**Background**
Building sites, hospitals and small factories hire or buy a canopied diesel generator set to carry them through grid failures, or where there is no grid. It stands outdoors near people, is moved often, and is serviced by one fitter.

**Goals**
- Give 440 kVA at power factor 0.8, 400/230 V, 50 Hz.
- Run at least 7 hours at three-quarter load on its own fuel, and longer from an outside tank.
- Keep sound power to 97 dB(A).
- Start on a contact from the building's transfer switch. A 230 V, 16 A site supply keeps the set ready to start.
- Let the fitter reach filters, batteries and belts from the ground without dismantling the housing. Lock out everyone else.

**Constraints**
- Size, running, over everything that sticks out: 4.6 m long, 1.7 m wide, 2.4 m high.
- Dry mass: at most 5.5 t.
- Lifting: one crane hook without a spreader, with the tank full or empty. Also fork tines of 150 x 60 mm at 1 m centres, from either side.
- Site cables: two of 185 mm² a pole, up to 30 mm across, with M12 lugs.
- Environment: rain, and air from -20 to 50 °C.
- Moving parts guarded to ISO 13857.
- Volume: 150 a year. This is a middle-priced product: cost matters, but not ahead of noise and service life.
- The maker builds generating sets, with its own sheet-metal, welding and winding shops. The volume doesn't pay for dedicated press dies, and the deburring tumbler takes pieces only up to 300 mm long.

---

**What the brief comes down to**

The 440 kVA are 352 kW at power factor 0.8, and 440,000 / (1.732 x 400) = 635 A. With 22 kW lost in the alternator and an estimated 13 kW for fan and battery charging, the engine must give 387 kW. A bought six-cylinder diesel gives 400 kW gross at 1,500 rpm, before any loss of power in hot air. Four poles at that speed give 50 Hz.

The mass budget is 4,560 kg dry. Fuel adds about 470 kg, oil and coolant about 90 kg, which makes 50 kN on the hook. I design the lifting gear for 54 kN.

**Placing the weight**

1. **The fuel lies flat in the skid.** An upright tank at one end would be easier to weld, but 470 kg of fuel 1.9 m from the hook would move the centre of mass by 470 x 1.9 / 5,100 = 0.18 m between full and empty. The flat tank, 2,720 x 1,280 x 179 mm, moves it about 45 mm. It is 3 mm S235 with four baffles, and is bolted in, so that it can be lifted out once the machinery above it is off. Filler and vent end 10 mm under the lid, so filling stops with about 35 L of air left for the fuel to swell into.

2. **One bearing in the alternator.** A two-bearing machine with a flexible coupling needs another bearing, more length and an alignment on every set. Instead, three 1.5 mm steel discs join the rotor to the size 14 flywheel, and a cast adaptor joins the frame to the SAE 1 housing. Four windows in the adaptor let cooling air out and the spanner in.

3. **Three bearers, six rubber mounts.** Front and rear bearers alone would leave the housing joint between supports 1,732 mm apart. The third stands under the flywheel housing. The middle mounts are shimmed to take their share.

4. **One lifting portal.** Four corner eyes would need a spreader to keep the chains off the canopy. A 200 x 120 x 10 mm S355 box beam crosses the roof on two legs, each held to the skid by six M16 bolts. With the legs taken as pins 1.27 m apart, the bending moment is 54 x 1.27 / 4 = 17 kN m, or about 80 MPa at mid-span. The portal fits between two doors, so the eye reaches 200 mm along the set to stand over the centre of mass. This puts 5.4 kN m into each leg, so a 15 mm doubler stiffens each foot, where the leg has no flanges.

**Moving 7 m³ of air a second quietly**

5. **The fan pushes through the radiator.** Radiator and charge cooler shed up to 230 kW, which warms 7 m³/s by about 30 K. A fan that drew air in through the radiator would send it over the alternator at 80 °C on a 50 °C day. So fresh air enters at the doors, headers and rear covers, passes alternator and engine, and leaves through the radiator.

6. **The air turns before it leaves.** An outlet straight through the front wall would let out fan noise at ear height. A closed front chamber turns the air up through a roof grating with 0.62 m² clear. The inlets total just over 1 m², and each has a lined hood behind it. Four of the six doors, the roof behind the bulkhead and several wall panels carry 40 mm of foam. The hot chamber has ceramic fibre board behind perforated steel.

7. **The silencer stands in that chamber,** in air that is already leaving. A bellows takes the engine's rocking, and a separate expansion joint takes the pipe's growth. A galvanised floor keeps heat and rain off the tank.

**Carrying 635 A**

8. **Alternator.** The stator has 48 slots, eight conductors of 33 mm² in each, and four parallel paths: 635 / 4 / 33 = 4.8 A/mm². The air gap is 2 mm at the middle of each pole. Rotating diodes feed the field, so there are no brushes to service.

9. **Bars and cables.** Copper bars of 40 x 10 mm run at 635 / 400 = 1.6 A/mm². Flexible 400 mm² cables loop between alternator and cabinet, because one rocks and the other doesn't. Their gland plates are aluminium: steel closed round a single phase would heat up.

10. **Site connection.** Each pole ends in a level palm with M12 studs, in line with a slot in the sill. A split cleat grips two 30 mm cables a pole. Removing the terminal shield trips the breaker.

**Opening it for service**

11. **Three locking doors a side,** with stays that stop them at 100° and hold them open just short of it. The fan cage has a segment at each engine door. Two bolts free it and leave 735 x 130 mm open for a belt change.

12. **Outside fuel.** A changeover valve moves feed and return together to two couplers in the skid, so the engine can't draw from one tank and fill the other.

**Making it at 150 a year**

- Canopy: 2 mm DC01 trays, laser cut or punched, folded on the brake and bolted flange to flange. This needs no dedicated dies, and a damaged panel can be changed.
- Skid, tank and frames: S235 plate and tube, cut, folded and welded, with S355 for the lifting eye, beam, legs and pads. Bearers and lifting legs have 3 mm shim packs at each side to take up welding error.
- Long blanks don't fit the tumbler, so their edges are brushed.
- Adaptor (ductile iron), end bracket (cast iron) and alternator fan (aluminium A356): sand cast, then machined. A pattern pays at this volume, and a die doesn't. The castings have about 2° of draft, and 4 mm of stock on most machined faces.
- Stator frame: welded and stress relieved, then bored in one setting so that core seat and end pilots are in line.
- Cores: electrical steel, cut and stacked, then wound in house.
- Bought: engine with its accessories, radiator, charge cooler, mounts, bearing, breaker, controller, batteries, hinges, latches, bellows and roof grating.

**Order of assembly**

1. Weld the skid, lower in the tank, bolt on bearers and mounts.
2. Build and balance the rotor, fit it in the stator, and join alternator to engine through the adaptor's windows.
3. Lower the pair onto its mounts.
4. Fit radiator, fan cage, pipes, silencer, batteries and cabinet.
5. Bolt on the lifting frame, then one side wall with its doors already hung, the bulkhead, and the other side wall.
6. Fit exhaust pipe, roofs, grating and end covers.
7. Leak test, then run under load.

**Check against the brief**

- Output: not shown yet. At 440 kVA the engine has only 13 kW in hand, or 3%, and that on an estimated fan load. Its power in air at 50 °C has to be worked out from the maker's derating, and full output in hot air is to be tested.
- Running time: to be tested. The suction stands 17 mm above the floor and leaves about 59 L behind. Some 500 L at an estimated 67 L/h gives about 7.5 hours.
- Outside tank: met.
- Noise, 97 dB(A): to be tested.
- Remote start and site supply: met, with site terminals, a 16 A inlet, a battery charger and a 1.5 kW coolant heater.
- Service access: met for filters and batteries. The belt change is to be tried, because the fan belt must pass over the fan's blades one at a time. Locking: met at the six doors, missed at the roofs, end covers, roof grating, roof hatch, filler recess and stop button, which a hex key opens. Their screws need coded heads that only the fitter's key turns. A make has to be chosen whose heads and key fit the sunk cups of covers and grating.
- Size: met. 4,158 mm long, 1,510 mm wide over the hinges, 2,150 mm high at rest and about 2,320 mm with the rain flap open.
- Dry mass: 4,560 kg budgeted. An estimate from the pieces is nearer 4,900 kg, still under 5.5 t. With fuel, oil and coolant that is (4,900 + 560) x 9.81 = 53.6 kN on the hook, which uses up nearly all of the 54 kN. To be weighed. The 54 kN allow nothing for the jerk of a hoist, so lifting gear and skid must be recalculated for the weighed mass with a hoisting factor, and proved under overload, before release.
- Crane: missed until lifting gear and skid are recalculated with a hoisting factor. Lengthwise, the eye is within about 25 mm of the estimated centre of mass, full or empty. To be proved by a test lift.
- Forks: the tines fit, in tunnels 245 x 74 mm clear at 985 mm centres, open at both sides. Strength is to be proved by a test lift.
- Site cables: met at 30 mm across. The cleat's grip on thinner cables is to be tested.
- Rain, cold start and cooling at 50 °C: to be tested.
- Guarding: met. The turning diodes lie about 47 mm from the nearest slot of the exciter's grille. Slots of 10 mm would call for 80 mm of distance, so the grille has slots of 8 mm, like the fan cage, which call for 20 mm. At 12 mm pitch they leave 0.15 m² open for the alternator's air.
- Cost: not costed.
- Service life: not shown. The lives of bearing, rubber mounts and exhaust bellows have to be worked out.

Two weak spots remain. The tray behind the tank catches drips but can't hold the tank's contents, so a site that needs a bund must provide one. The field coils' flanks run at an estimated 155 °C, the limit of class F, so their insulation and varnish are class H. A heat run is to confirm the temperature. Two changes are still open: the model has the hex-key screws, and the lifting gear designed for 54 kN.

design.py (build123d, millimetres) builds the pieces and their assembly, and ends with product, the parts list, where each made piece names the folder of its shop programs. Its other words: bodies: what moves as one, the first standing still; joins: how the copies of a body hold; joints: a tree, each at 0 in the pose drawn; holds_by: the pair that keeps a setting, or hand, or load; stops: copies that meet at the end of a range; loops: pins that close a linkage; couples: gears, screws, belts and cables; followers: pushed along until they touch; order: each copy with the way it comes from, and how far; show: about six seconds of the product at work; comes_out: pulls right out; yearly: how many are made in a year; spec: the ratings, loads, sizes and flows of such a product; drives: what moves each axis; harnesses: wires and cables with their ends, holds and runs, cut to length. Part 1 of 10:

FILE: design.py
"""Canopied diesel generator set, 440 kVA, 400 V, 50 Hz.

x runs from the radiator end (0) to the control end, the control side is -y ("near"), z is up.
Sizes come first, then features, pieces, the places of the copies in the order of assembly, hoses and wiring, and the product.
"""

import math
from contextlib import contextmanager
from functools import cache

from build123d import *


# ---------------------------------------------------------------- main sizes
LENGTH, WIDTH, HEIGHT = 4158, 1480, 2150
CANOPY_L, BASE_H, ROOF_Z = 4050, 440, 2100
HALF = WIDTH / 2
NEAR, FAR = SIDES = (-1, 1)
CLEAR = {3: 3.4, 4: 4.5, 5: 5.5, 6: 6.6, 8: 9, 10: 11, 12: 13.5, 16: 17.5}  # ISO 273 medium
PITCH = {3: 0.5, 4: 0.7, 5: 0.8, 6: 1, 8: 1.25, 10: 1.5, 12: 1.75, 16: 2}
SHIM_T = 3  # a pack of leaves, made up to the gap that the weldments leave

# ---------------------------------------------------------------- skid
NOSE, NOSE_RISE, NOSE_TOP = (LENGTH - CANOPY_L) / 2, 90, 360
STRAP_T, STRAP_R = 5, 16
CHANNEL_H, CHANNEL_W, CHANNEL_T, CHANNEL_R = 300, 76, 6, 8
WEB_IN = HALF - CHANNEL_W  # the web's inner face
WEB_OUT = WEB_IN + CHANNEL_T
RAIL_W, RAIL_H, SKID_T = 60, BASE_H - CHANNEL_H, 4
END_PLATE_Z, LEDGE_W, LEDGE_T = 210, 50, 8
STRIP_W, STRIP_T, PLUG_WELD_D = 25, 8, 12  # what is tapped M8 is 8 thick
SUPPORT_W, SUPPORT_H, SUPPORT_T = 130, 60, 10  # under the tank's ends
TOW_X, TOW_Z, TOW_D, TOW_RING_D = 86, 60, 52, 88
STIFFENER_X, STIFFENER_W, STIFFENER_HOLE, STIFFENER_PITCH = (566, 2140, 3555), 140, 56, 131
FORK_X, FORK_W, FORK_H, FORK_T, FORK_SEAT, FORK_ROOT_GAP = (1665, 2650), 255, 85, 5, 684, 0.8
DECK_W, DECK_Z, DECK_FLANGE = 405, 346, 100
DECK_X = (SKID_T + DECK_W / 2, CANOPY_L - SKID_T - DECK_W / 2)
PAD_W, PAD_T, PAD_Z = 150, 15, (200, 430)  # tapped pads inside the webs
PAD_BOLTS = [(x, z) for x in (-45, 45) for z in (335, 390)]
PAD_Y = WEB_IN - PAD_T
BEARER_X, BEARER_BOLT_X, BEARER_BOLT_Z = (1588, 3320), 100, 269
BEARER_W, BEARER_H, BEARER_T, BEARER_R = 170, 78, 12, 12
MIDDLE_BEARER_X, MIDDLE_BOLT_Z, BEARER_LUG_T = 2590, 295, 8  # a third one under the flywheel housing, screwed on from inside
MOUNT_Y, MOUNT_H, MOUNT_BOLT_Y = 300, 74, 75  # the height under load
FOOT_Z = DECK_Z + MOUNT_H
COUPLER_X, COUPLER_Z, COUPLER_TAIL, COUPLER_HOLE = (3235, 3350), 192, 45, 22.5
EARTH_STUD_X, EARTH_STUD_Z = 3420, 150  # on the far web
WELL_X, WELL_T, WELL_TOP = (3255, CANOPY_L - SKID_T - DECK_W), 3, 280  # the drip tray behind the tank
OIL_OUTLET_X, FUEL_OUTLET = 3290, (3450, 80)  # on the far web, the fuel's lower than the tank's floor
COOLANT_OUTLET = (1170, 490)  # in the far radiator panel

# ---------------------------------------------------------------- fuel tank, 560 L and 35 L of air
TANK_X, TANK_W, TANK_H, TANK_T = (470, 3190), 1280, 179, 3
TANK_L, TANK_TOP = TANK_X[1] - TANK_X[0], FORK_H + TANK_H
TANK_LUG_Y, TANK_LUG_X, BAFFLES, BAFFLE_FLANGE, BAFFLE_HOLE_Y = 450, 32, 4, 30, range(-480, 481, 240)
PORT_D, PORT_BORE, PORT_CIRCLE, PORT_T, PORT_GASKET_T, PORT_COVER_T = 140, 84, 114, 10, 2, 5
FILLER_PORT, PICKUP_PORT = (3035, -550), (2900, 520)
PICKUP_D, PICKUP_T, PICKUP_R, PICKUP_CIRCLE, SENDER_D = 13, 2, 30, 56, 22
ULLAGE, BLEED_D, BLEED_Z, TAIL_BEAD, VENT_RISE, BREATHER_X = 10, 2, -11, (1, 5), 460, 3105
PORT_Z = TANK_TOP + PORT_T + PORT_GASKET_T + PORT_COVER_T
FILL_DIP = PORT_Z - (TANK_TOP - TANK_T - ULLAGE)  # filler and vent reach down to the full level
FILLER_D, FILLER_T, FILLER_STUB_L, DRAIN_D, DRAIN_Z, DRAIN_BOSS_D, DRAIN_BOSS_L = 60, 2, 60 + FILL_DIP, 22, 20, 38, 16
FUEL_HOSE_D, TAIL_D, TAIL_BORE, DIP_RISE, PIPE_REACH = 19, 13, 9, 90, 70
SUCTION_Z, STRAINER_D, STRAINER_Z = FORK_H + TANK_T + 17, 26, (-5, 30)  # the strainer's ends, from the pipe's mouth
RETURN_AT, RETURN_RISE, RETURN_DROP, RETURN_RUN = (2750, 618), 50, 115, 230  # it passes the last baffle and ends 400 from the suction
POT_AT, POT_D, POT_H, DRAIN_LEG, DRAIN_SLOPE = (3060, 370), 114.3, 30, 75, 30  # the sump under the floor, and the drain pipe that dips into it
COCK_L, COCK_TAIL, COCK_PLUG = 44, 74, 18
VALVE_AT, VALVE_W, VALVE_DECK, VALVE_PLUG, VALVE_TAIL, VALVE_EARS, VALVE_STAND_H = (2410, 500), 56, 40, 30, 62, 84, 85
CABINET_RAIL_L, LOOM_RAIL_L, TIE_RAIL_H, TIE_RAIL_W, TIE_RAIL_FOOT = 600, 240, 40, 14, 26

# ---------------------------------------------------------------- canopy
SKIN, FLANGE, REBATE, LIP = 2, 46, 50, 20
SEAM_X = (0, 757, 1250, 1995, 2215, 2910, 3150, 3845, CANOPY_L)
FRONT_BAY, RADIATOR_BAY, ENGINE_BAY, POST_BAY, SERVICE_BAY, NARROW_BAY, CONTROL_BAY, REAR_BAY = zip(SEAM_X, SEAM_X[1:])
WALL_TOP, EAVE_Z, CHAMFER = 2040, 2005, 55
BOLT_DEPTH, BASE_BOLT_IN, SILL_BOLT_Z = 25, 34, 555
HEADER_BOLT_Z, SEAM_BOLT_Z = (1778, 1975), (545, 1020, 1500, 1975)
ROOF_SCREW_Z, ROOF_SCREW_IN = 2022, 55
FRONT_SCREW_X, RADIATOR_SCREW_X = (25, 258, 491, 724), (965, 1195)
ROOF_GAP = (2005, 2205)
SERVICE_Z, CONTROL_Z = (585, 1755), (575, 1700)
GRILLE_HOLE, GRILLE_PITCH = (26, 22), (34, 31)
HEADER_GRILLE, HEADER_GRILLE_Z = (16, 4), 1878
DOOR_GRILLE, DOOR_GRILLE_AT = (14, 7), (292, -244)  # from the hinge edge and the door's middle
HOOD_DEPTH, HOOD_T, HOOD_LINING_T = 128, 1.5, 20
HEADER_HOOD, DOOR_HOOD, REAR_HOOD = (570, 150), (496, 240), (400, 340)
INTAKE_HOOD, INTAKE_HOOD_DEPTH, INTAKE_GRILLE_PITCH = (400, 1020), 160, 340  # in two far doors; all grilles pass 7.5 m3/s through 1.02 m2
STEP_W, STEP_H, STEP_R, STEP_TREAD_R, STEP_Z, STEP_PITCH, STEPS = 152, 155, 22, 3, 610, 242.5, 6
FITTINGS_X = 3035  # data plate, stop button and filler recess
PLATE_W, PLATE_H, PLATE_Z, PLATE_RIVET_HOLE = 150, 135, 1630, 3.3
STOP_Z, STOP_W, STOP_H, STOP_CUP, STOP_DEPTH = 1480, 116, 102, 84, 34
FILLER_W, FILLER_H, FILLER_Z, FILLER_RIM, FILLER_SLOPE = 184, 250, 586, 18, 30
FILLER_NECK_AT, FILLER_NECK_IN, FILLER_NECK_OUT = 140, 50, 26  # up the slope, behind it and before it
FILLER_FRAME_T, FILLER_NECK_T, FILLER_PITCH, FILLER_THREAD_L = 5, 5, 2, 14
SLOT_W, SLOT_H, SLOT_Z, SLOT_TRIM = 330, 76, 503, 9
WINDOW_W, WINDOW_H, WINDOW_Z, WINDOW_LAP = 310, 216, 1474, 15
FRONT_OPENING, FRONT_COVER_Z = (-470, 470), (645, 1890)
REAR_OPENING, REAR_COVER_Z = (60, 570), (585, 1950)  # one each side of the mullion
REAR_GRILLE, REAR_GRILLE_PITCH = (11, 10), 440
COVER_LIP, COVER_SCREW_IN, COVER_SCREW_END, CUP_D, CUP_RIM, CUP_BODY, CUP_BORE, CUP_SINK = 45, 27, 45, 32, 2.5, 20, 12, 10
END_BOLT_Z, END_BASE_Y = (490, 545, 1990, 2050), (-380, 380)
LINING_T, LINING_IN, LINER_T, LINER_HOLE, LINER_PITCH = 40, 32, 1, 30, 60
OUTLET_X, OUTLET_W, OUTLET_LEDGE, OUTLET_RAIL_T, OUTLET_SCREW_IN = (52, 702), 1340, 23, 3, 14  # 0.62 m2 clear
GRATING_H, GRATING_BAR, GRATING_CUP, GRATING_MESH, GRATING_CELLS = 25, 2, 15, (99.9, 11.1), (7, 120)  # ISO 13857: the exhaust lies 80 or more under slots of 10
HATCH_X, HATCH_D, HATCH_W, HATCH_SCREWS, HATCH_SEAL_T = 890, 150, 200, 164, 6
RIB_X, RIB_W, RIB_H, GABLE_BOLT_Y = (730, 1385, 2805, 3405), 50, 40, (-560, -200, 200, 560)
ROOF_LINING_X, ROOF_LINING_L, ROOF_LINING_W, FOAM_CUT_BACK, FOAM_CUT_W = (1075, 1705, 2495, 3105, 3712), 540, 1360, 120, 280

# ---------------------------------------------------------------- lifting frame for 54 kN, the set with its fuel, oil and coolant
LIFT_X, LEG_T, BEAM_W, BEAM_H, BEAM_T = sum(POST_BAY) / 2, 6, 200, 120, 10
LEG_FOOT_W, LEG_FOOT_T, LEG_FOOT_Z, LEG_PAD_T, LEG_PAD_Z, PAD_SPACER_H = 176, 15, (270, 760), 20, (100, 432), 60
LEG_Y = WEB_IN - LEG_PAD_T - SHIM_T - LEG_T
LEG_BOLTS = [(x, z) for x in (-60, 60) for z in (297, 351, 405)]
EYE_X, EYE_T, EYE_D, EYE_JAW = 2305, 25, 70, 45  # the centre of mass lies at 2330 dry and 2285 full
EYE_WELL_X, EYE_WELL_W, EYE_SEAL_W = (ROOF_GAP[1], EYE_X + 120), 340, 80

# ---------------------------------------------------------------- doors: x from the hinge edge, y inward, z from the middle
DOOR_GAP, DOOR_DEPTH, DOOR_RETURN, DOOR_SWING = 3, 42, 12, 100
SEAL_W, SEAL_T, SEAL_IN = 12, 8, 2  # squeezed to 6
HINGE_IN, HINGE_H, HINGE_AXIS, KNUCKLE_D, HINGE_PIN, HINGE_LEAF, HINGE_T = 112, 72, (1.5, -8), 14, 6, 70, 4
HINGE_FRAME_STUDS, HINGE_DOOR_STUDS = [(-15, -24), (-15, 24)], [(28, -11), (28, 11), (56, 0)]
LATCH_IN, LATCH_W, LATCH_H, LATCH_NOSE, LATCH_CUT, LATCH_DEPTH = 82, 108, 122, 32, (84, 92), 24
LATCH_STUDS, LATCH_PIVOT, LATCH_SWING = [(x, z) for x in (-44, 44) for z in (-54, 54)], (30, 10), 30
LATCH_BOLT, LATCH_FINGER, LATCH_FINGER_D, LATCH_BITE = (12, 20), 48, 8, 10
LATCH_THROW = round(LATCH_FINGER * math.sin(math.radians(LATCH_SWING))) + 1
STAY_X, STAY_DEPTH, STAY_L, STAY_RISE, STAY_T, STAY_PIN, STAY_PLAY = 200, 72, 380, 28, 3, 8, 0.3
STAY_LUG_W, STAY_NOTCH = 120, 6

# ---------------------------------------------------------------- engine: from the flywheel housing's face and the crank's axis
HOUSING_X, CRANK_Z, RPM, TORQUE = 2680, 800, 1500, 2540
SAE_BORE, SAE_CIRCLE = 511.18, 530.2  # SAE J617 housing 1
DISC_D, DISC_CIRCLE, DISC_X, DISC_T, DISCS = 466.72, 438.15, -25.4, 1.5, 3  # SAE J620 flywheel 14
BLOCK_X, BLOCK_Y, HEAD_X, CYLINDER_PITCH, HOUSING_R = (-1260, -160), 220, (-1180, -200), 160, 290
FRONT_FOOT_X, FRONT_FOOT_W, FRONT_FOOT_T = BEARER_X[0] - HOUSING_X, 170, 12
FRONT_FOOT_BOLTS = [(x, z) for x in (-40, 40) for z in (-100, -35)]
HOUSING_FOOT_X, HOUSING_FOOT_T, HOUSING_PAD_W, HOUSING_PAD_Z = MIDDLE_BEARER_X - HOUSING_X, 15, 140, (-320, -215)
HOUSING_FOOT_BOLTS = [(x, z) for x in (-40, 40) for z in (-295, -240)]
FAN_RISE, FAN_D, FAN_X, FAN_BLADES, FAN_CIRCLE = 340, 900, -1500, 9, 80
PULLEY_D, CHARGER_PULLEY_D, BELT_T = 200, 80, 5
FAN_BELT_X, CHARGER_BELT_X = (-1410, -1380), (-1364, -1348)
CHARGER_AT, CHARGER_BOLTS = (-340, 130), [(-1225, 25), (-1225, 235)]
STARTER_AT, STARTER_BOLT = (-305, -60), 80
TURBO_Y, TURBO_Z, COMPRESSOR_X, TURBINE_X, EXHAUST_X, EXHAUST_Z = 300, 430, -630, -770, -940, 600
TURBINE_GUARD_X, TURBINE_GUARD_SEATS = (-1160, -712), [(155, 235), (170, 592)]  # on block and head
TURBINE_GUARD_BOLTS = [(x, y, z) for x in (-1105, -770) for y, z in TURBINE_GUARD_SEATS]
COOLANT_X, COOLANT_LEG, PUMP_Y = -1240, 240, 330
OIL_FILTERS, FUEL_FILTER, SEPARATOR = [(-460, 295, 150), (-330, 295, 150)], (-900, -290, 270), (-770, -290, 270)
CLEANER_X, CLEANER_Z, CLEANER_D, CLEANER_Y, INTAKE_D = 60, 690, 330, (-280, 170), 127
CLEANER_PAD_X, CLEANER_PAD_Z, CLEANER_WEB_X, CLEANER_FOOT_Z, CLEANER_BOLT_Y = -100, 300, -40, 515, (-50, 50)
MANIFOLD_AT, MANIFOLD_D, MANIFOLD_SHIELD_X, MANIFOLD_SHIELD_GAP = (208, 530), 72, (-570, -230), 10
MANIFOLD_SHIELD_BOLTS = [(x, *TURBINE_GUARD_SEATS[1]) for x in (-510, -290)]
TIMING_X, GUARD_BACK_BOLTS = -1300, [(k * y, z) for k in SIDES for y, z in ((152, 85), (135, 330))]
TENSIONER_AT, TENSIONER_PEG, TENSIONER_D, IDLER_AT, IDLER_D = (115, 255), (115, 281), 76, (128, 170), 76  # the arm stands nearly square to the belt's load
JOCKEY_PIVOT, JOCKEY_PEG, JOCKEY_AT, JOCKEY_D = (-130, 160), (-130, 186), (-210, 140), 60  # the charging belt's tensioner, on the back of its slack run
FUEL_STUBS, SUMP_DRAIN = [(-680, -320, 235), (-630, -320, 235)], (-220, -100, -410)
ENGINE_BAR_X, ENGINE_BAR_Y, ENGINE_BAR_Z, ENGINE_SOCKET = (-1060, -230), -224, 100, (-250, -205, 280)  # the bar carries the loom
LOOM_PAD, LOOM_EARTH, STARTER_EARTH, HEATER_AT, FUSE_AT = (-50, -295, 165), (-110, -295, 150), (-110, -380, -100), (-610, -200, -10), (-460, -200, 40)
STARTER_STUD, SOLENOID_STUD, CHARGER_STUD, LAMP_STUD = (-340, -385, -2), (-340, -358, 4), (-1160, -370, 130), (-1160, -320, 150)

# ---------------------------------------------------------------- alternator: four poles, 16 turns a phase, 0.83 T in the gap
STOCK, DRAFT, CAST_R = 4, 2, 6  # of the sand castings: machining stock, degrees, fillets
ADAPTOR_L, ADAPTOR_T, ADAPTOR_D, ADAPTOR_BORE, ADAPTOR_WINDOW_X, SCREEN_T, SPIGOT_L = 180, 20, 656, 486, (36, 140), 1.5, 5
FRAME_X, FRAME_BORE, BARREL_T, RING_D, RING_T, RING_CIRCLE = (ADAPTOR_L, 920), 640, 6, 730, 22, 698
BARREL_R, BARREL_PLATE, CORE_SEAT_D, CORE_PLUG_D, CORE_PLUG_X = FRAME_BORE / 2 + BARREL_T, 10, 636, 20, (380, 640)
CORE_X, CORE_D, CORE_BORE, AIR_GAP = (320, 780), 610, 410, 2
LANDING_BARS, LANDING_W, LANDING_T, LANDING_R = 6, 40, 20, 301
SLOTS, SLOT_WIDE, SLOT_R, END_WINDING_L, END_WINDING_D = 48, 14, (207, 253), 105, (550, 422)
SLOT_LINER, SLOT_WEDGE = 0.5, 2  # room beside each coil side for its aramid liner and the varnish, and over it for the wedge
POLE_W, SHOE_W, SHOE_R, YOKE_R, ROTOR_R = 140, 230, 155, 110, CORE_BORE / 2 - AIR_GAP
DAMPER_D, DAMPER_R, DAMPER_ANGLES, DAMPER_PLATE_T = 12, 188, (-18, 0, 18), 5
POLE_FACE_R, COIL_BAR_D, COIL_BAR_Y = 192, 20, 30  # the gap opens to twice its width at the poles' tips, for a sine wave
WEDGE_L, WEDGE_W, WEDGE_TOE, WEDGE_R, WEDGE_SCREW_X = 180, 52, 16, 184, (-55, 55)
FIELD_STEPS = [(96, 118, 17), (118, SHOE_R, 39)]  # from and to along the pole, and the build
SHAFT_STEPS = [(-33, 95, 110), (95, 175, 120), (175, 320, 135), (320, 780, 120), (780, 890, 100), (890, 925, 84), (925, 962, 70), (962, 1010, 65),
               (1010, 1108, 55), (1108, 1130, 45)]
HUB_SEAT, FAN_SEAT, _, CORE_SEAT, _, BALANCE_STEP, BEARING_SEAT, _, EXCITER_SEAT, RECTIFIER_SEAT = SHAFT_STEPS
BALANCE_D, BALANCE_T, BALANCE_CIRCLE, BALANCE_HOLES = 260, 15, 220, 12  # the rear balancing plane, tapped M10 for weights; the fan is the front one
BALANCE_SEAT = (BALANCE_STEP[0], BALANCE_STEP[0] + BALANCE_T, BALANCE_STEP[2])
SHAFT_CHAMFER, UNDERCUT, BEARING_FIT = 1.5, (4, 0.4), 0.01  # undercuts DIN 509 E, bearing seat k5
CIRCLIP_D, CIRCLIP_T, CIRCLIP_GROOVE = 42.5, 1.75, 1.85  # DIN 471 45
LEAD_BORE, LEAD_HOLE, LEAD_FORK_X, LEAD_SLANT, DISC_LEAD_HOLE, DISC_LEAD_R = 22, 16, 940, 30, 24, 72  # ways for the rotor's leads
BLOWER_D, BLOWER_T, BLOWER_HUB_D, BLADES, BLADE_R, BLADE_H, BLADE_T = 600, 12, 168, 15, (192, 292), 60, 8  # the back plate feeds the blades' roots
AIR_BAFFLE_BORE, AIR_BAFFLE_GAP, AIR_BAFFLE_R, AIR_BAFFLE_RIM_X = 420, 7, 8, (198, 214)  # the poles pass its bore, and the blades run at this gap
HUB_D, HUB_T, HUB_BOSS_D, HUB_FILLET, HUB_CIRCLE, HUB_X, CLAMP_RING_T = 230, 30, 150, 5, 184, DISC_X + DISCS * DISC_T, 10
SHRINK, ALLOY_SHRINK = 0.06, 0.1  # interference of steel and of aluminium on the shaft
KEY, EXCITER_KEY = (28, 16, 70, 10), (16, 10, 50, 6)  # DIN 6885 A: width, height, length, depth in the shaft
KEYS = [(40, HUB_SEAT[2], KEY, 1), (133, FAN_SEAT[2], KEY, 1), (1042, EXCITER_SEAT[2], EXCITER_KEY, 1),  # place, seat, size, and above (1) or below (-1)
        *((x, CORE_SEAT[2], KEY, k) for x in (450, 650) for k in SIDES)]  # the core's lie in opposite pairs, so that its long keyways balance each other
BEARING_D, BEARING_W, BRACKET_T, O_RING_X, O_RING_BORE, O_RING_CORD = 150, 35, 20, 942, 149, 3
EXCITER_X, EXCITER_D, EXCITER_YOKE, EXCITER_ROTOR_D, EXCITER_GAP, EXCITER_POLES, EXCITER_POLE_W, EXCITER_CIRCLE = (1010, 1070), 310, 256, 200, 0.8, 8, 36, 284
EXCITER_SLOTS, EXCITER_SLOT_WIDE, EXCITER_SLOT_R = 24, 9, (97, 73)
RECTIFIER_X, RECTIFIER_D, DIODE_R, DIODE_HOLES = (RECTIFIER_SEAT[0], 1120), 190, 62, 80
COWL_D, COWL_RIM_D, COWL_CIRCLE, COWL_X = 604, 660, 632, (FRAME_X[1] + BRACKET_T + SKID_T, 1170)
REAR_FOOT_X, CRADLE_X, CRADLE_T, REAR_FOOT_T, LUG_X = BEARER_X[1] - HOUSING_X, 80, 12, 15, 435
BOX_X, BOX_W, BOX_Z, BOX_T, LINK_Z, BOARD_T, LINK_BOLT_Y = (470, 890), 480, (222, 560), 5, 400, 15, 50
BOX_SCREW_IN, BOX_SCREW_Z, BOX_SCREW_Y, LID_SEAM, CLEAT_BOLTS = 19, (270, 520), (-190, -60, -20, 190), -40, [(43, -40), (43, 40)]
AVR_W, AVR_H, AVR_Z, AVR_HOLES, STANDOFF_L = 150, 100, 480, (136, 86), 14
PHASE_VOLTS, PHASE_TURNS, AUXILIARY_TURNS, EXCITER_OHMS, EXCITER_AMPS = 231, 16, 6, 20, 2.5
AUXILIARY_VOLTS = round(PHASE_VOLTS * AUXILIARY_TURNS / PHASE_TURNS)
BOARD_Y, BOARD_W, LEAD_WINDOW, BOX_CLIP, DIODE_PINS, DIODE_PIN_Z = -105, 130, (47, 128), (-196, 400), (-24, -8, 8, 24), 24
LINK_Y, LINK_UPRIGHT, LINK_SCREW_Y, UPRIGHT_HOLE, GLAND_PLATE_T, POWER_CABLE_D = -70, -47, (-18, 16), 34, 4, 28

# ---------------------------------------------------------------- cooling and exhaust
FAN_Z, CORE_W, CORE_H, HEADER_TANK = CRANK_Z + FAN_RISE, 1120, 1120, 100
RADIATOR_X, COOLER_X, COOLER_H = (HATCH_X - 60, HATCH_X + 60), (960, 1020), 1080
RADIATOR_FRAME_X, RADIATOR_FRAME_H, RADIATOR_FOOT_T, RADIATOR_FOOT_Y = (770, 1080), 1384, 8, 590
RADIATOR_BOLT_Z, COOLER_BOLT_Z, SHROUD_BOLT_Z, SHROUD_BOLT_X = (-500, 0, 500), (-400, 400), (-380, 0, 380), 1045
SHROUD_X, SHROUD_H, FAN_RING_D = (1025, 1125), 1090, 936  # 17 round the blades: the engine rocks by 7 there
GUARD_X, GUARD_D, GUARD_CIRCLE, GUARD_LUGS = (1217, HOUSING_X + TIMING_X - SKID_T - 8 - SKIN), 1040, 1074, (10, 35, 145, 170)
SEGMENT_ARC, SEGMENT_W, SEGMENT_LUGS = (45, 135), 130, (60, 120)  # the segments that come off for the belts, through the engine doors
GUARD_SLOT, GUARD_PITCH = (130, 8), 12  # ISO 13857: what moves lies 20 or more behind slots of 8
GUARD_NOTCH, GUARD_NOTCH_NEAR, GUARD_LAP = (175, 80), -115, 20  # round the engine's front, and over the charging alternator
DUCT_SEAL, DUCT_GAP, DUCT_LIP_Z, SKIRT_LAP = 15, 10, CORE_H / 2 + 17, 35  # sponge strips on the radiator's tanks, free and squeezed, and the lips that press them
PACK_W, COOLER_TANK_W = CORE_W - 2 * SHIM_T, 55
CHARGE_D, CHARGE_Y, CHARGE_Z, CHARGE_STUB_X, CHARGE_STUB = 101.6, 490, 1610, 1190, 160
COOLANT_D, COOLANT_STUB_X, HOSE_L, HOSE_T, HOSE_GRIP, PIPE_GAP = 60, 1010, 100, 5, 0.3, 10
BEAD_H, BEAD_L = 1.5, 4  # on the ends that carry hoses under pressure
HUMP_GAP, HUMP_H, HUMP_PITCH = 110, 8, 32  # the free length of the hoses at the cooling pack, which take 9 of the engine's rocking
HUMP_HOSE_L = HOSE_L - PIPE_GAP + HUMP_GAP
BOTTLE_W, BOTTLE_H, BOTTLE_EAR_Y, BOTTLE_EAR_Z, OVERFLOW_D, OVERFLOW_HOSE_D, OVERFLOW_CLIP_Z = 120, 600, 32, 320, 8, 14, 560
BULKHEAD_X = SEAM_X[1] + SKIN
EXHAUST_D, EXHAUST_T, EXHAUST_R, BELLOWS_L, JOINT_L, FOLD, GROWTH_GAP = 159, 3, 216, 300, 420, 12, 15  # DN 150: 68 m/s, 5 kPa in all
PIPE_FLANGE_D, PIPE_FLANGE_T, PIPE_CIRCLE, PIPE_GASKET_T, HEAT_SHIELD_GAP, HEAT_SHIELD_ARC = 250, 12, 220, 2, 8, 110
EXHAUST_RUN_Z = CRANK_Z + EXHAUST_Z + BELLOWS_L + PIPE_FLANGE_T + EXHAUST_R
SILENCER_X, SILENCER_Z, SILENCER_D, SILENCER_L, STUB_Y, STUB_Z, TAIL_Z = 300, 600, 440, 1100, TURBO_Y, (790, 950), 2138
SILENCER_BORE, ABSORBER_D, ABSORBER_L, ABSORBER_SLOT, ABSORBER_SLOTS, PACKING_L = SILENCER_D - 2 * EXHAUST_T, 180, 420, (68, 8), (5, 20), 400
SADDLE_Y, SADDLE_W, HANGER_W, HANGER_T, LAGGING_T = 400, 220, 190, 5, 20
SADDLE_BUSH, SADDLE_SLIDE, SILENCER_DRAIN_R = (12, 8.4, SKID_T + 0.3), 10, 204
SADDLE_BOLT_X, SADDLE_BOLT_Y = (-85, 85), SADDLE_Y + 28
SADDLE_BOLTS = [(SILENCER_X + x, k * SADDLE_BOLT_Y) for x in SADDLE_BOLT_X for k in SIDES]
FLOOR_X, FLOOR_FLANGE, FLOOR_BOLT_X, FLOOR_BOLT_Y = (372, BULKHEAD_X), 44, 386, (-250, 250)

# ---------------------------------------------------------------- batteries and cabinet
BATTERY_L, BATTERY_W, BATTERY_H, POST_H, POST_AT = 353, 175, 190, 17, (145, 58)  # EN 50342 case L5
POST_D = (19.5, 17.9)  # EN 50342 posts, plus and minus, taper 1 in 9
TRAY_X, TRAY_L, TRAY_Z, TRAY_W, TRAY_PADS, BATTERY_Y, BATTERY_PITCH = MIDDLE_BEARER_X, 790, DECK_Z, 225, (-240, 240), 115, 353.4  # it lies on the middle bearer
TRAY_BOLTS, HOLD_DOWN_Y = PAD_BOLTS[1::2], -30  # the pads' upper holes; the hold-down lies off the middle, away from the posts
CABINET_X, CABINET_Y, CABINET_Z, CABINET_LIP, CABINET_END_T, SHELF_Z = (3165, 3830), (-640, -400), (449, 1700), 38, 3, 1290
STAND_X, STAND_BOLT_Y, CABINET_FLOOR_T = (BEARER_X[1], 3700), (-590, -450), 6
BRACE_L, BRACE_W, BRACE_T, BRACE_SLOPE, BRACE_Z = 160, 30, 5, 42, HEADER_BOLT_Z[0]  # from the cabinet's top corners to the canopy's seams
BAR_W, BAR_T, BAR_R, BAR_PITCH, BAR_POST_Z, POST_INSULATOR = 40, 10, 12, 70, (730, 1100), 40
BAR_X = [3370 + k * BAR_PITCH for k in range(4)]  # in line with the sill's slot
BAR_JOG_Z, BAR_END_Y, LOW_POST_Z, LOW_INSULATOR, STAR_Z = (685, 640), -529, 590, 30, 545  # 116 from the first stud to the cables' grip
LOAD_CABLE_D, LOAD_CABLE_Z, LOAD_PALM_T = 30, (-19, 19), 6  # two cables of 150 or 185 mm2 a pole, one over the other, their lugs back to back
LOAD_WAY, INSERT_SEAT, INSERT_T, INSERT_SQUEEZE = (80, 48), (86, 54), 12, 4  # each way has a groove that keeps its insert against the cables' pull
SITE_EARTH_X, CLEAT_T = 3640, 20  # the earth conductor is one more cable of that size
CLEAT_SCREW_X = [BAR_X[0] + (k - 0.5) * BAR_PITCH for k in range(5)]
CABLE_BOX_W, CABLE_BOX_D, CABLE_BOX_RIM, UPRIGHT_Y, TOP_POST_Y = 314, 120, 22, -323, -375
LINK_X = [HOUSING_X + (BOX_X[0] + BOX_X[1]) / 2 + (k - 1.5) * BAR_PITCH for k in range(4)]
POLES, LINK_TOP = ("N", "L1", "L2", "L3"), CRANK_Z + LINK_Z + BAR_T
GEAR_X, GEAR_Y, GEAR_Z, GEAR_T, GEAR_BOLT_Z = (BAR_X[0] - 40, BAR_X[3] + 55), -520, (700, 1150), 3, (720, 1120)
BREAKER_Z, BREAKER_W, BREAKER_H, BREAKER_D, BREAKER_PAD, BREAKER_HOLES, TOGGLE_PIVOT, TOGGLE_SWING = 1000, 210, 280, 110, 122, (70, 180), 100, 40
CT_Z, EARTH_BAR_X, EARTH_BAR_L, EARTH_BAR_Z = 785, 3725, 190, 640
EARTH_POST_D, EARTH_POST_H, EARTH_POST_HOLE_L = 30, 40, 17
SHIELD_T, SHIELD_Z, POWER_COVER_Z, FASCIA_Z = 6, (545, 760), (762, SHELF_Z), (SHELF_Z + 2, CABINET_Z[1])
FRONT_PLATE_IN, LOWEST_SCREW_Z = 10, 640  # the plates pass the door's opening, and their screws lie above sill and stay
CONTROLLER, CONTROLLER_CUT, KEY_SWITCH_X = (240, 181), (220, 160), 3295
CONTROLLER_SOCKETS, SOCKET_Y, SOCKET_Z = {"supply": (-78, 8), "signals": (-26, 8), "volts": (25, 7), "amps": (75, 5)}, 50, -55  # place and ways
PANEL_W, PANEL_H, PANEL_Z, BUFFER_H, DIN_L, DIN_Z = 560, 360, 1495, 15, 400, (65, -95)
GLANDS, GLAND_Z = {"engine": (-450, 14), "sender": (-505, 6), "stop": (-560, 6)}, 1335  # y, and what each closes on
GROMMET_D, GROMMET_BORE, RISER_X, EARTH_GROMMET, SENSE_Z = 40, 30, 3750, (3711, 505), 1162
SHORE_GLAND, SHIELD_SWITCH_AT = (-470, 520), (-585, 690)  # y and z on the rear side wall
INLET_AT, INLET_HOLE, INLET_BODY, INLET_BOLTS = (-270, 515), 45, 32, (58, 58)  # the shore inlet in the rear sill
SILL_EARTH, STRAP_SEAT, DECK_EARTH_X, DECK_STRAP_Z = (-150, 505), SKIN + 8, 3800, DECK_Z + 8  # the strap from the canopy to the skid
ISOLATOR_X, ISOLATOR_Z, ISOLATOR_T, ISOLATOR_BOLTS, CRADLE_EARTH = 2420, 620, 6, [(-42, 0), (42, 0)], (290, -310)
POWER_MM2, EARTH_MM2 = 400, 95
LUGS = {POWER_MM2: (40, 7, 34, 62), EARTH_MM2: (25, 4, 18, 50)}  # by mm2: width and thickness of the palm, barrel, length from the hole
RING_TERMINAL_T, STRAP_RING_T = 1, 2

# ---------------------------------------------------------------- materials and finishes
S235, S355, DC01 = "mild steel S235", "structural steel S355", "steel DC01"
CREAM, BLACK, ZINC, TINNED = "#e4e2d3 paint", "#171b24 paint", "zinc steel", "tin"
ENGINE_GREY, ALTERNATOR_GREY, HEAT_SILVER = "#4a5258 paint", "#7d857f paint", "#a9a9a6 paint"

X, Y, Z = Vector(1, 0, 0), Vector(0, 1, 0), Vector(0, 0, 1)
UP = (Align.CENTER, Align.CENTER, Align.MIN)
CUT = Mode.SUBTRACT
PIECES = {}


def made(name, material, finish, **more):
    """Lists the piece that the function below builds as made in the shop."""
    PIECES[name] = {"folder": name.lower().replace(" ", "_"), "material": material, "finish": finish, **more}
    return cache


def bought(name, sold_as, **more):
    """Lists the piece that the function below builds as bought."""
    PIECES[name] = {"bought": sold_as, **more}
    return cache


def thread(d, at, way, length, male=False, pitch=None):
    return {"male": male, "d": d, "pitch": pitch or PITCH[d], "from": list(Vector(at)), "to": list(Vector(at) + way * length)}


def span(pair):
    return pair[1] - pair[0]


def middle(pair):
    return (pair[0] + pair[1]) / 2


def polar(r, degrees):
    return r * math.cos(math.radians(degrees)), r * math.sin(math.radians(degrees))


def corners(w, h):
    return [(a * w / 2, b * h / 2) for a in SIDES for b in SIDES]


def bolt_circle(x, d, count, start=0):
    """Points round the x axis."""
    return [(x, *polar(d / 2, start + k * 360 / count)) for k in range(count)]


# ================================================================ features, used inside BuildPart
def block(xs, ys, zs, mode=Mode.ADD, radius=0, along=Axis.Z):
    """A box between pairs of coordinates, its edges along one axis rounded."""
    box = Solid.make_box(abs(span(xs)), abs(span(ys)), abs(span(zs)), Plane((min(xs), min(ys), min(zs))))
    add(box.fillet(radius, box.edges().filter_by(along)) if radius else box, mode=mode)


def bosses(points, d, way, length, mode=Mode.ADD):
    with Locations(*[Plane(p, z_dir=way) for p in points]):
        Cylinder(d / 2, length, align=UP, mode=mode)


def holes(points, d, way, depth):
    bosses(points, d, way, depth, CUT)


def outline(points):
    return Face(Wire.make_polygon(points if sum(a[0] * b[1] - a[1] * b[0] for a, b in zip(points, [*points[1:], points[0]])) > 0 else points[::-1]))


def prism(face, axis, start, end, mode=Mode.ADD):
    """Extrudes a sketch along "x" (drawn in y, z), "y" (in x, z) or "z" (in x, y)."""
    plane, way = {"x": (Plane.YZ, X), "y": (Plane.XZ, Y), "z": (Plane.XY, Z)}[axis]
    extrude(Pos(way * start) * (plane * face), amount=abs(end - start), dir=way * math.copysign(1, end - start), mode=mode)


def turned(points, mode=Mode.ADD):
    """Revolves a section of (x, radius) about the x axis."""
    revolve(outline(points), Axis.X, mode=mode)


def sleeve(d, bore, xs, mode=Mode.ADD):
    turned([(xs[0], bore / 2), (xs[1], bore / 2), (xs[1], d / 2), (xs[0], d / 2)], mode)


def filleted(points):
    """An outline whose points may have a third number, the corner's radius."""
    face = outline([at[:2] for at in points])
    for x, y, radius in [at for at in points if len(at) == 3]:
        face = face.fillet_2d(radius, face.vertices().sort_by_distance((x, y, 0))[:1])
    return face


def turn_outside(profile):
    turned([*profile, (profile[-1][0], WIDTH), (profile[0][0], WIDTH)], CUT)


def turn_inside(profile):
    turned([*profile, (profile[-1][0], 0), (profile[0][0], 0)], CUT)


def lean(depth):
    return depth * math.tan(math.radians(DRAFT))


def bent(points, t, r=None):
    """The section of bent sheet: the points follow one face, the metal lies to their left, r is the inside radius."""
    r, points = r or t, [Vector(p) for p in points]
    ways = [(b - a).normalized() for a, b in zip(points, points[1:])]
    edges, ends = [], []
    for off in (0, t):
        first = at = points[0] + Z.cross(ways[0]) * off
        for corner, a, b in zip(points[1:], ways, ways[1:]):
            turn = math.atan2(a.cross(b).Z, a.dot(b))
            reach = r + t if turn > 0 else -r
            centre = corner - a * (reach * math.tan(turn / 2)) + Z.cross(a) * reach
            arc = [centre + Z.cross(way) * (off - reach) for way in (a, (a + b).normalized(), b)]
            edges += [Edge.make_line(at, arc[0])] if (arc[0] - at).length > 1e-6 else []
            edges.append(Edge.make_three_point_arc(*arc))
            at = arc[2]
        last = points[-1] + Z.cross(ways[-1]) * off
        edges += [Edge.make_line(at, last)] if (last - at).length > 1e-6 else []
        ends.append((first, last))
    return Face(Wire(edges + [Edge.make_line(a, b) for a, b in zip(*ends)]))


def flange(a, b, out, way, depth, t, r=None):
    """Folds a flange along the outer corner line a to b: the sheet runs toward `out`, the flange stands `depth` along `way`."""
    r, a, b = r or t, Vector(a), Vector(b)
    section = Plane(a, x_dir=out, z_dir=out.cross(way)) * bent([(-r - t, 0), (0, 0), (0, depth)], t, r)
    extrude(section, amount=(b - a).length, dir=(b - a).normalized())


def tray(xs, zs, left=FLANGE, right=FLANGE, bottom=FLANGE, top=FLANGE, t=SKIN):
    """An upright sheet, its outer face on y = 0, with flanges of the given depths toward +y."""
    x0, x1, z0, z1 = xs[0] + 2 * t * bool(left), xs[1] - 2 * t * bool(right), zs[0] + 2 * t * bool(bottom), zs[1] - 2 * t * bool(top)
    block((x0, x1), (0, t), (z0, z1))
    for x, out, depth in ((xs[0], -X, left), (xs[1], X, right)):
        if depth:
            flange((x, 0, z0), (x, 0, z1), out, Y, depth, t)
    for z, out, depth in ((zs[0], -Z, bottom), (zs[1], Z, top)):
        if depth:
            flange((x0, 0, z), (x1, 0, z), out, Y, depth, t)


def centred(width):
    return -width / 2, width / 2


def inset(pair, by):
    return pair[0] + by, pair[1] - by


def skin_holes(points, d, t=SKIN):
    holes([(x, 0, z) for x, z in points], d, Y, t)


def window(x, z, w, h, radius=0, ys=(0, SKIN), mode=CUT):
    block((x - w / 2, x + w / 2), ys, (z - h / 2, z + h / 2), mode, radius, Axis.Y)


def grid(pitch, count):
    return [((i - (count[0] - 1) / 2) * pitch[0], (j - (count[1] - 1) / 2) * pitch[1]) for i in range(count[0]) for j in range(count[1])]


def punched(edge, hole, places):
    return Face(edge, [Pos(x, y) * hole for x, y in places])


def grille(places, count):
    """Lets a punched field into the skin at each place."""
    w, h = (pitch * n for pitch, n in zip(GRILLE_PITCH, count))
    field = punched(Wire.make_rect(w, h), Wire.make_rect(*GRILLE_HOLE), grid(GRILLE_PITCH, count))
    for x, z in places:
        window(x, z, w, h)
    prism(Sketch([Pos(x, z) * field for x, z in places]), "y", 0, SKIN)


def pipe(points, d, wall, radius=0, mode=Mode.ADD):
    """A tube through the points, bent to a centre-line radius; solid if it has no wall."""
    with BuildLine() as path:
        FilletPolyline(*points, radius=radius) if radius else Line(*points)
    with BuildSketch(Plane(points[0], z_dir=Vector(points[1]) - Vector(points[0]))) as section:
        Circle(d / 2)
        if wall:
            Circle(d / 2 - wall, mode=CUT)
    sweep(section.sketch, path.wire(), mode=mode)


def beads(mouths, d, way):
    """Raised ends of pipes, behind which the hose clips hold."""
    add([Plane(at, z_dir=way) * washer(d + 2 * BEAD_H, d - BEAD_H, BEAD_L) for at in mouths])


def hexagon(flats):
    return outline([polar(flats / math.sqrt(3), 60 * k) for k in range(6)])


def mirrored(part, about):
    with BuildPart() as other:
        add(part.mirror(about))
    return other.part


def washer(d, bore, t, circle=0, count=0, hole=0, start=0):
    """A ring on z = 0, with a circle of holes."""
    with BuildPart() as ring:
        with BuildSketch():
            Circle(d / 2)
            Circle(bore / 2, mode=CUT)
            if count:
                with PolarLocations(circle / 2, count, start):
                    Circle(hole / 2, mode=CUT)
        extrude(amount=t)
    return ring.part


def terminal_stud(at, way, d, gap):
    """A unit's stud with its nut, which stands off by the lugs under it."""
    bosses([at], d, way, gap + 1.3 * d)
    extrude(Plane(Vector(at) + way * gap, z_dir=way) * hexagon(1.6 * d), amount=0.8 * d)


# ================================================================ standard fasteners
FLANGE_HEAD = {5: (8, 5.4, 11.8), 6: (10, 6.6, 14.2), 8: (13, 8.1, 18), 10: (15, 9.2, 22.3), 12: (16, 11.5, 26.6), 16: (21, 14.4, 35)}  # flats, height, flange
ROUND_HEAD = {"ISO4762": {5: (8.5, 5), 6: (10, 6), 8: (13, 8), 10: (16, 10), 12: (18, 12), 16: (24, 16)},
              "ISO7380": {4: (7.6, 2.2), 5: (9.5, 2.75), 6: (10.5, 3.3)}}
FLANGE_NUT = {5: (8, 11.8), 6: (10, 14.2), 8: (13, 17.9), 10: (15, 21.8), 12: (18, 26)}
STANDARD = {}  # name: shape, of the fasteners in use
LOCKED, STAINLESS = ", thread lock", ", stainless"  # for what turns or has no serrations; for heat and weather
BOLT_GRADE = {"": ("serrated", "steel, class 8.8", ZINC), LOCKED: ("plain", "steel, class 10.9", ZINC), STAINLESS: ("serrated", "stainless steel A2-70", "stainless steel")}
NUT_GRADE = {"": ("steel, class 8", ZINC), STAINLESS: BOLT_GRADE[STAINLESS][1:]}


def standard(name, part, sold_as, **more):
    STANDARD[name] = part
    bought(name, sold_as, **more)
    return name


@cache
def bolt(d, length, kind=""):
    (flats, high, collar), (face, material, finish) = FLANGE_HEAD[d], BOLT_GRADE[kind]
    with BuildPart() as p:
        prism(hexagon(flats), "z", 0, high)
        Cylinder(collar / 2, 0.2 * d, align=UP)
        bosses([(0, 0, 0)], d, -Z, length)
    return standard(f"Flange bolt M{d}x{length}{kind}", p.part, f"hex flange bolt M{d} x {length}, {face}, {material}, DIN 6921",
                    material=material, finish=finish, grams=round(p.part.volume * 0.00785), threads=[thread(d, (0, 0, 0), -Z, length, True)])


@cache
def nut(d, kind=""):
    (flats, collar), (material, finish) = FLANGE_NUT[d], NUT_GRADE[kind]
    with BuildPart() as p:
        prism(hexagon(flats), "z", 0, d)
        Cylinder(collar / 2, 0.2 * d, align=UP)
        Hole(d / 2)
    return standard(f"Flange nut M{d}{kind}", p.part, f"serrated flange nut M{d}, {material}, DIN 6923",
                    material=material, finish=finish, grams=round(p.part.volume * 0.00785, 1), threads=[thread(d, (0, 0, 0), Z, d)])


@cache
def contact_nut(d=12, flats=18, across=29):
    with BuildPart() as p:
        prism(hexagon(flats), "z", 0, d + 1)
        Cone(across / 2, across / 2 - 2, d / 4, align=UP)
        Hole(d / 2)
    return standard(f"Contact nut M{d}", p.part, f"hexagon nut M{d}, class 8, with captive conical spring washer DIN 6796",
                    material="steel, class 8", finish=ZINC, grams=round(p.part.volume * 0.00785), threads=[thread(d, (0, 0, 0), Z, d + 1)])


@cache
def contact_bolt(length, d=12, flats=18, across=29, high=7.5):
    washer_t = d / 4
    with BuildPart() as p:
        Cone(across / 2, across / 2 - 2, washer_t, align=UP)
        prism(hexagon(flats), "z", washer_t, washer_t + high)
        bosses([(0, 0, 0)], d, -Z, length - washer_t)
    return standard(f"Contact bolt M{d}x{length}", p.part, f"hexagon bolt M{d} x {length}, class 8.8, with captive conical spring washer DIN 6796",
                    material="steel, class 8.8", finish=ZINC, grams=round(p.part.volume * 0.00785), threads=[thread(d, (0, 0, 0), -Z, length - washer_t, True)])


@cache
def screw(d, length, kind="", norm="ISO7380", finish="stainless steel"):
    across, high = ROUND_HEAD[norm][d]
    with BuildPart() as p:
        Cylinder(across / 2, high, align=UP)
        if norm == "ISO7380":
            fillet(p.edges().sort_by(Axis.Z)[-1], 0.8 * high)
        prism(hexagon(0.7 * d), "z", 0.45 * high, high, CUT)
        bosses([(0, 0, 0)], d, -Z, length)
    return standard(f"{'Button' if norm == 'ISO7380' else 'Cap'} screw M{d}x{length}{kind}", p.part, f"{norm} M{d}x{length}", finish=finish)


def cap_screw(d, length, kind=""):
    return screw(d, length, kind, "ISO4762", "blackened steel")  # class 12.9


@cache
def flanged_screw(length, d=6, collar=13.6):
    across, high = ROUND_HEAD["ISO7380"][d]
    with BuildPart() as p:
        Cylinder(across / 2, high, align=UP)
        fillet(p.edges().sort_by(Axis.Z)[-1], 0.6 * high)
        Cylinder(collar / 2, 0.2 * d, align=UP)
        prism(hexagon(0.7 * d), "z", 0.45 * high, high, CUT)
        bosses([(0, 0, 0)], d, -Z, length)
    return standard(f"Flanged button screw M{d}x{length}", p.part, f"flanged button head socket screw M{d} x {length}, stainless", material="stainless steel A2-70",
                    finish="stainless steel", grams=round(p.part.volume * 0.00785), threads=[thread(d, (0, 0, 0), -Z, length, True)])

@cache
def hex_bolt(length, d=12, flats=18, high=7.5):
    with BuildPart() as p:
        prism(hexagon(flats), "z", 0, high)
        bosses([(0, 0, 0)], d, -Z, length)
    return standard(f"Hex bolt M{d}x{length}{LOCKED}", p.part, f"ISO4017 M{d}x{length}", finish=ZINC)


@cache
def rivet(d, grip):
    with BuildPart() as p:
        for z, way in ((0, Z), (-grip, -Z)):
            with Locations(Plane((0, 0, z), z_dir=way)):
                Cone(0.875 * d, 0.4 * d, 0.6 * d, align=UP)
        bosses([(0, 0, 0)], d, -Z, grip)
    return standard(f"Rivet {d}x{grip}", p.part, f"RIVET {d}x{grip}", finish=ZINC)


CLINCH_HOLE, CLINCH_D, CLINCH_H = 8.7, 11, 4
CLINCH_NUT = "Clinch nut M6"
with BuildPart() as clinch_nut:
    Cylinder(CLINCH_D / 2, CLINCH_H, align=UP)
    bosses([(0, 0, 0)], CLINCH_HOLE, -Z, 0.9)
    Hole(3)
standard(CLINCH_NUT, clinch_nut.part, "CLINCH M6", finish=ZINC)


# ================================================================ skid
def skid_channel():
    """The near channel: flanges outward, the web chamfered at both noses and cut through for the fork tunnels."""
    slope = math.atan2(NOSE_RISE, 2 * NOSE)
    heel, tip, relief = NOSE + STRAP_T * math.sin(slope), STRAP_T - NOSE, CHANNEL_R + 1.5 * CHANNEL_T
    toe = NOSE + STRAP_T / math.sin(slope)
    knee, knee_z = STRAP_R * math.tan(math.pi / 4 - slope / 2), (toe - tip) * math.tan(slope)
    nose = [(tip, 0), (heel, 0), (heel, relief), (toe - relief / math.tan(slope), relief),
            (tip + knee * math.cos(slope), knee_z - knee * math.sin(slope)), (tip, knee_z + knee)]
    prism(bent([(-HALF, 0), (-WEB_IN, 0), (-WEB_IN, CHANNEL_H), (-HALF, CHANNEL_H)], CHANNEL_T, CHANNEL_R), "x", tip, CANOPY_L - tip)
    for end in (nose, [(CANOPY_L - x, z) for x, z in nose]):
        prism(outline(end), "y", -HALF, -WEB_IN, CUT)
    for x in FORK_X:
        block((x - FORK_W / 2 - FORK_ROOT_GAP, x + FORK_W / 2 + FORK_ROOT_GAP), (-FORK_SEAT, -WEB_IN), (-FORK_H, FORK_H + 0.3), CUT, 2 * FORK_T, Axis.Y)
    holes([(x, -WEB_OUT, TOW_Z) for x in (TOW_X, CANOPY_L - TOW_X)], TOW_D, Y, CHANNEL_T)
    holes([(x + k * BEARER_BOLT_X, -WEB_OUT, BEARER_BOLT_Z) for x in BEARER_X for k in SIDES], CLEAR[12], Y, CHANNEL_T)


@made("Skid channel near", S235, BLACK)
def make_skid_channel_near():
    with BuildPart() as p:
        skid_channel()
        holes([(x, -WEB_OUT, COUPLER_Z) for x in COUPLER_X], COUPLER_HOLE, Y, CHANNEL_T)
    return p.part


@made("Skid channel far", S235, BLACK)
def make_skid_channel_far():
    with BuildPart() as p:
        skid_channel()
        holes([(EARTH_STUD_X, -WEB_OUT, EARTH_STUD_Z)], CLEAR[12], Y, CHANNEL_T)
        holes([(x, -WEB_OUT, z) for x, z in ((OIL_OUTLET_X, COUPLER_Z), FUEL_OUTLET)], COUPLER_HOLE, Y, CHANNEL_T)
    return mirrored(p.part, Plane.XZ)


@made("Nose strap", S235, BLACK)
def make_nose_strap():
    with BuildPart() as p:
        prism(bent([(0, NOSE_TOP), (-NOSE, NOSE_TOP), (-NOSE, NOSE_RISE), (NOSE, 0)], STRAP_T, STRAP_R), "y", *centred(CHANNEL_W))
    return p.part


@made("Tow ring", S235, BLACK)
def make_tow_ring():
    return washer(TOW_RING_D, TOW_D, CHANNEL_T)


@made("Skid stiffener", S235, BLACK)
def make_skid_stiffener():
    deep, high, half = HALF - WEB_OUT, CHANNEL_H / 2 - CHANNEL_T, STIFFENER_W / 2
    with BuildPart() as p:
        prism(bent([(-half, deep), (-half, 0), (half, 0), (half, deep)], SKID_T), "z", -high, high)
        chamfer(p.edges().filter_by(Axis.X).group_by(Axis.Y)[-1], CHANNEL_R)
        skin_holes([(0, k * STIFFENER_PITCH / 2) for k in SIDES], STIFFENER_HOLE, SKID_T)
        skin_holes([(0, k * (high + 25)) for k in SIDES], 100, SKID_T)  # scallops that drain it
    return p.part


@made("Skid rail", S235, BLACK)
def make_skid_rail():
    with BuildPart() as p:
        for wall, mode in ((0, Mode.ADD), (SKID_T, CUT)):
            block((SKID_T, CANOPY_L - SKID_T), inset((0, RAIL_W), wall), inset((CHANNEL_H, BASE_H), wall), mode, 2 * SKID_T - wall, Axis.X)
        holes([(x, BOLT_DEPTH, BASE_H) for x in BASE_BOLT_X], CLEAR[8], -Z, SKID_T)
        holes([(x, BOLT_DEPTH, BASE_H) for x in RAIL_PLUG_X], PLUG_WELD_D, -Z, SKID_T)
    return p.part


@made("Skid rail far", S235, BLACK)
def make_skid_rail_far():
    return mirrored(make_skid_rail(), Plane.XZ)


@made("Rail strip", S235, BLACK)
def make_rail_strip():
    """Welded inside the rail at its ends and through plug holes, it gives the canopy's bolts their thread."""
    with BuildPart() as p:
        block((SKID_T, CANOPY_L - SKID_T), centred(STRIP_W), (-STRIP_T, 0))
        holes([X * x for x in BASE_BOLT_X], 8, -Z, STRIP_T)
    return p.part


@made("Skid end plate", S235, BLACK)
def make_skid_end_plate():
    with BuildPart() as p:
        tray((-WEB_IN, WEB_IN), (END_PLATE_Z, CHANNEL_H), 0, 0, 40, 0, SKID_T)
        block((-HALF, HALF), (0, SKID_T), (CHANNEL_H, BASE_H))
    return p.part


@made("End ledge", S235, BLACK)
def make_end_ledge():
    with BuildPart() as p:
        block(centred(WIDTH - 2 * RAIL_W), (SKID_T, SKID_T + LEDGE_W), (BASE_H - LEDGE_T, BASE_H))
        holes([(x, BOLT_DEPTH, BASE_H) for x in END_BASE_Y], 8, -Z, LEDGE_T)
    return p.part


def cross_channel(width, high, length, t, r=None):
    """A channel across the skid, its back on z = 0 and its flanges down."""
    prism(bent([(width / 2, -high), (width / 2, 0), (-width / 2, 0), (-width / 2, -high)], t, r), "y", *centred(length))


@made("Fork tunnel", S235, BLACK)
def make_fork_tunnel():
    high, back = FORK_H - CHANNEL_T, (HALF + WEB_OUT) / 2
    with BuildPart() as p:
        cross_channel(FORK_W, high, WIDTH, FORK_T)
        for k in SIDES:
            prism(outline([(k * HALF, -high), (k * HALF, 0), (k * back, 0), (k * back, -2 * FORK_T)]), "x", *centred(FORK_W), CUT)
    return p.part


@made("Fork tunnel floor", S235, BLACK)
def make_fork_tunnel_floor():
    with BuildPart() as p:
        Box(FORK_W, 2 * FORK_SEAT, CHANNEL_T, align=UP)
    return p.part


@made("Tank support", S235, BLACK)
def make_tank_support():
    with BuildPart() as p:
        cross_channel(SUPPORT_W, SUPPORT_H, 2 * WEB_IN, SUPPORT_T)
        holes([(-TANK_LUG_X, k * TANK_LUG_Y, 0) for k in SIDES], 10, -Z, SUPPORT_T)
    return p.part


def deck():
    """It reaches from rail to rail, its flanges notched over the channels."""
    cross_channel(DECK_W, DECK_FLANGE, WIDTH - 2 * RAIL_W, SKID_T)
    for k in SIDES:
        block(centred(DECK_W), (k * WEB_IN, k * HALF), (-DECK_FLANGE, CHANNEL_H - DECK_Z), CUT)
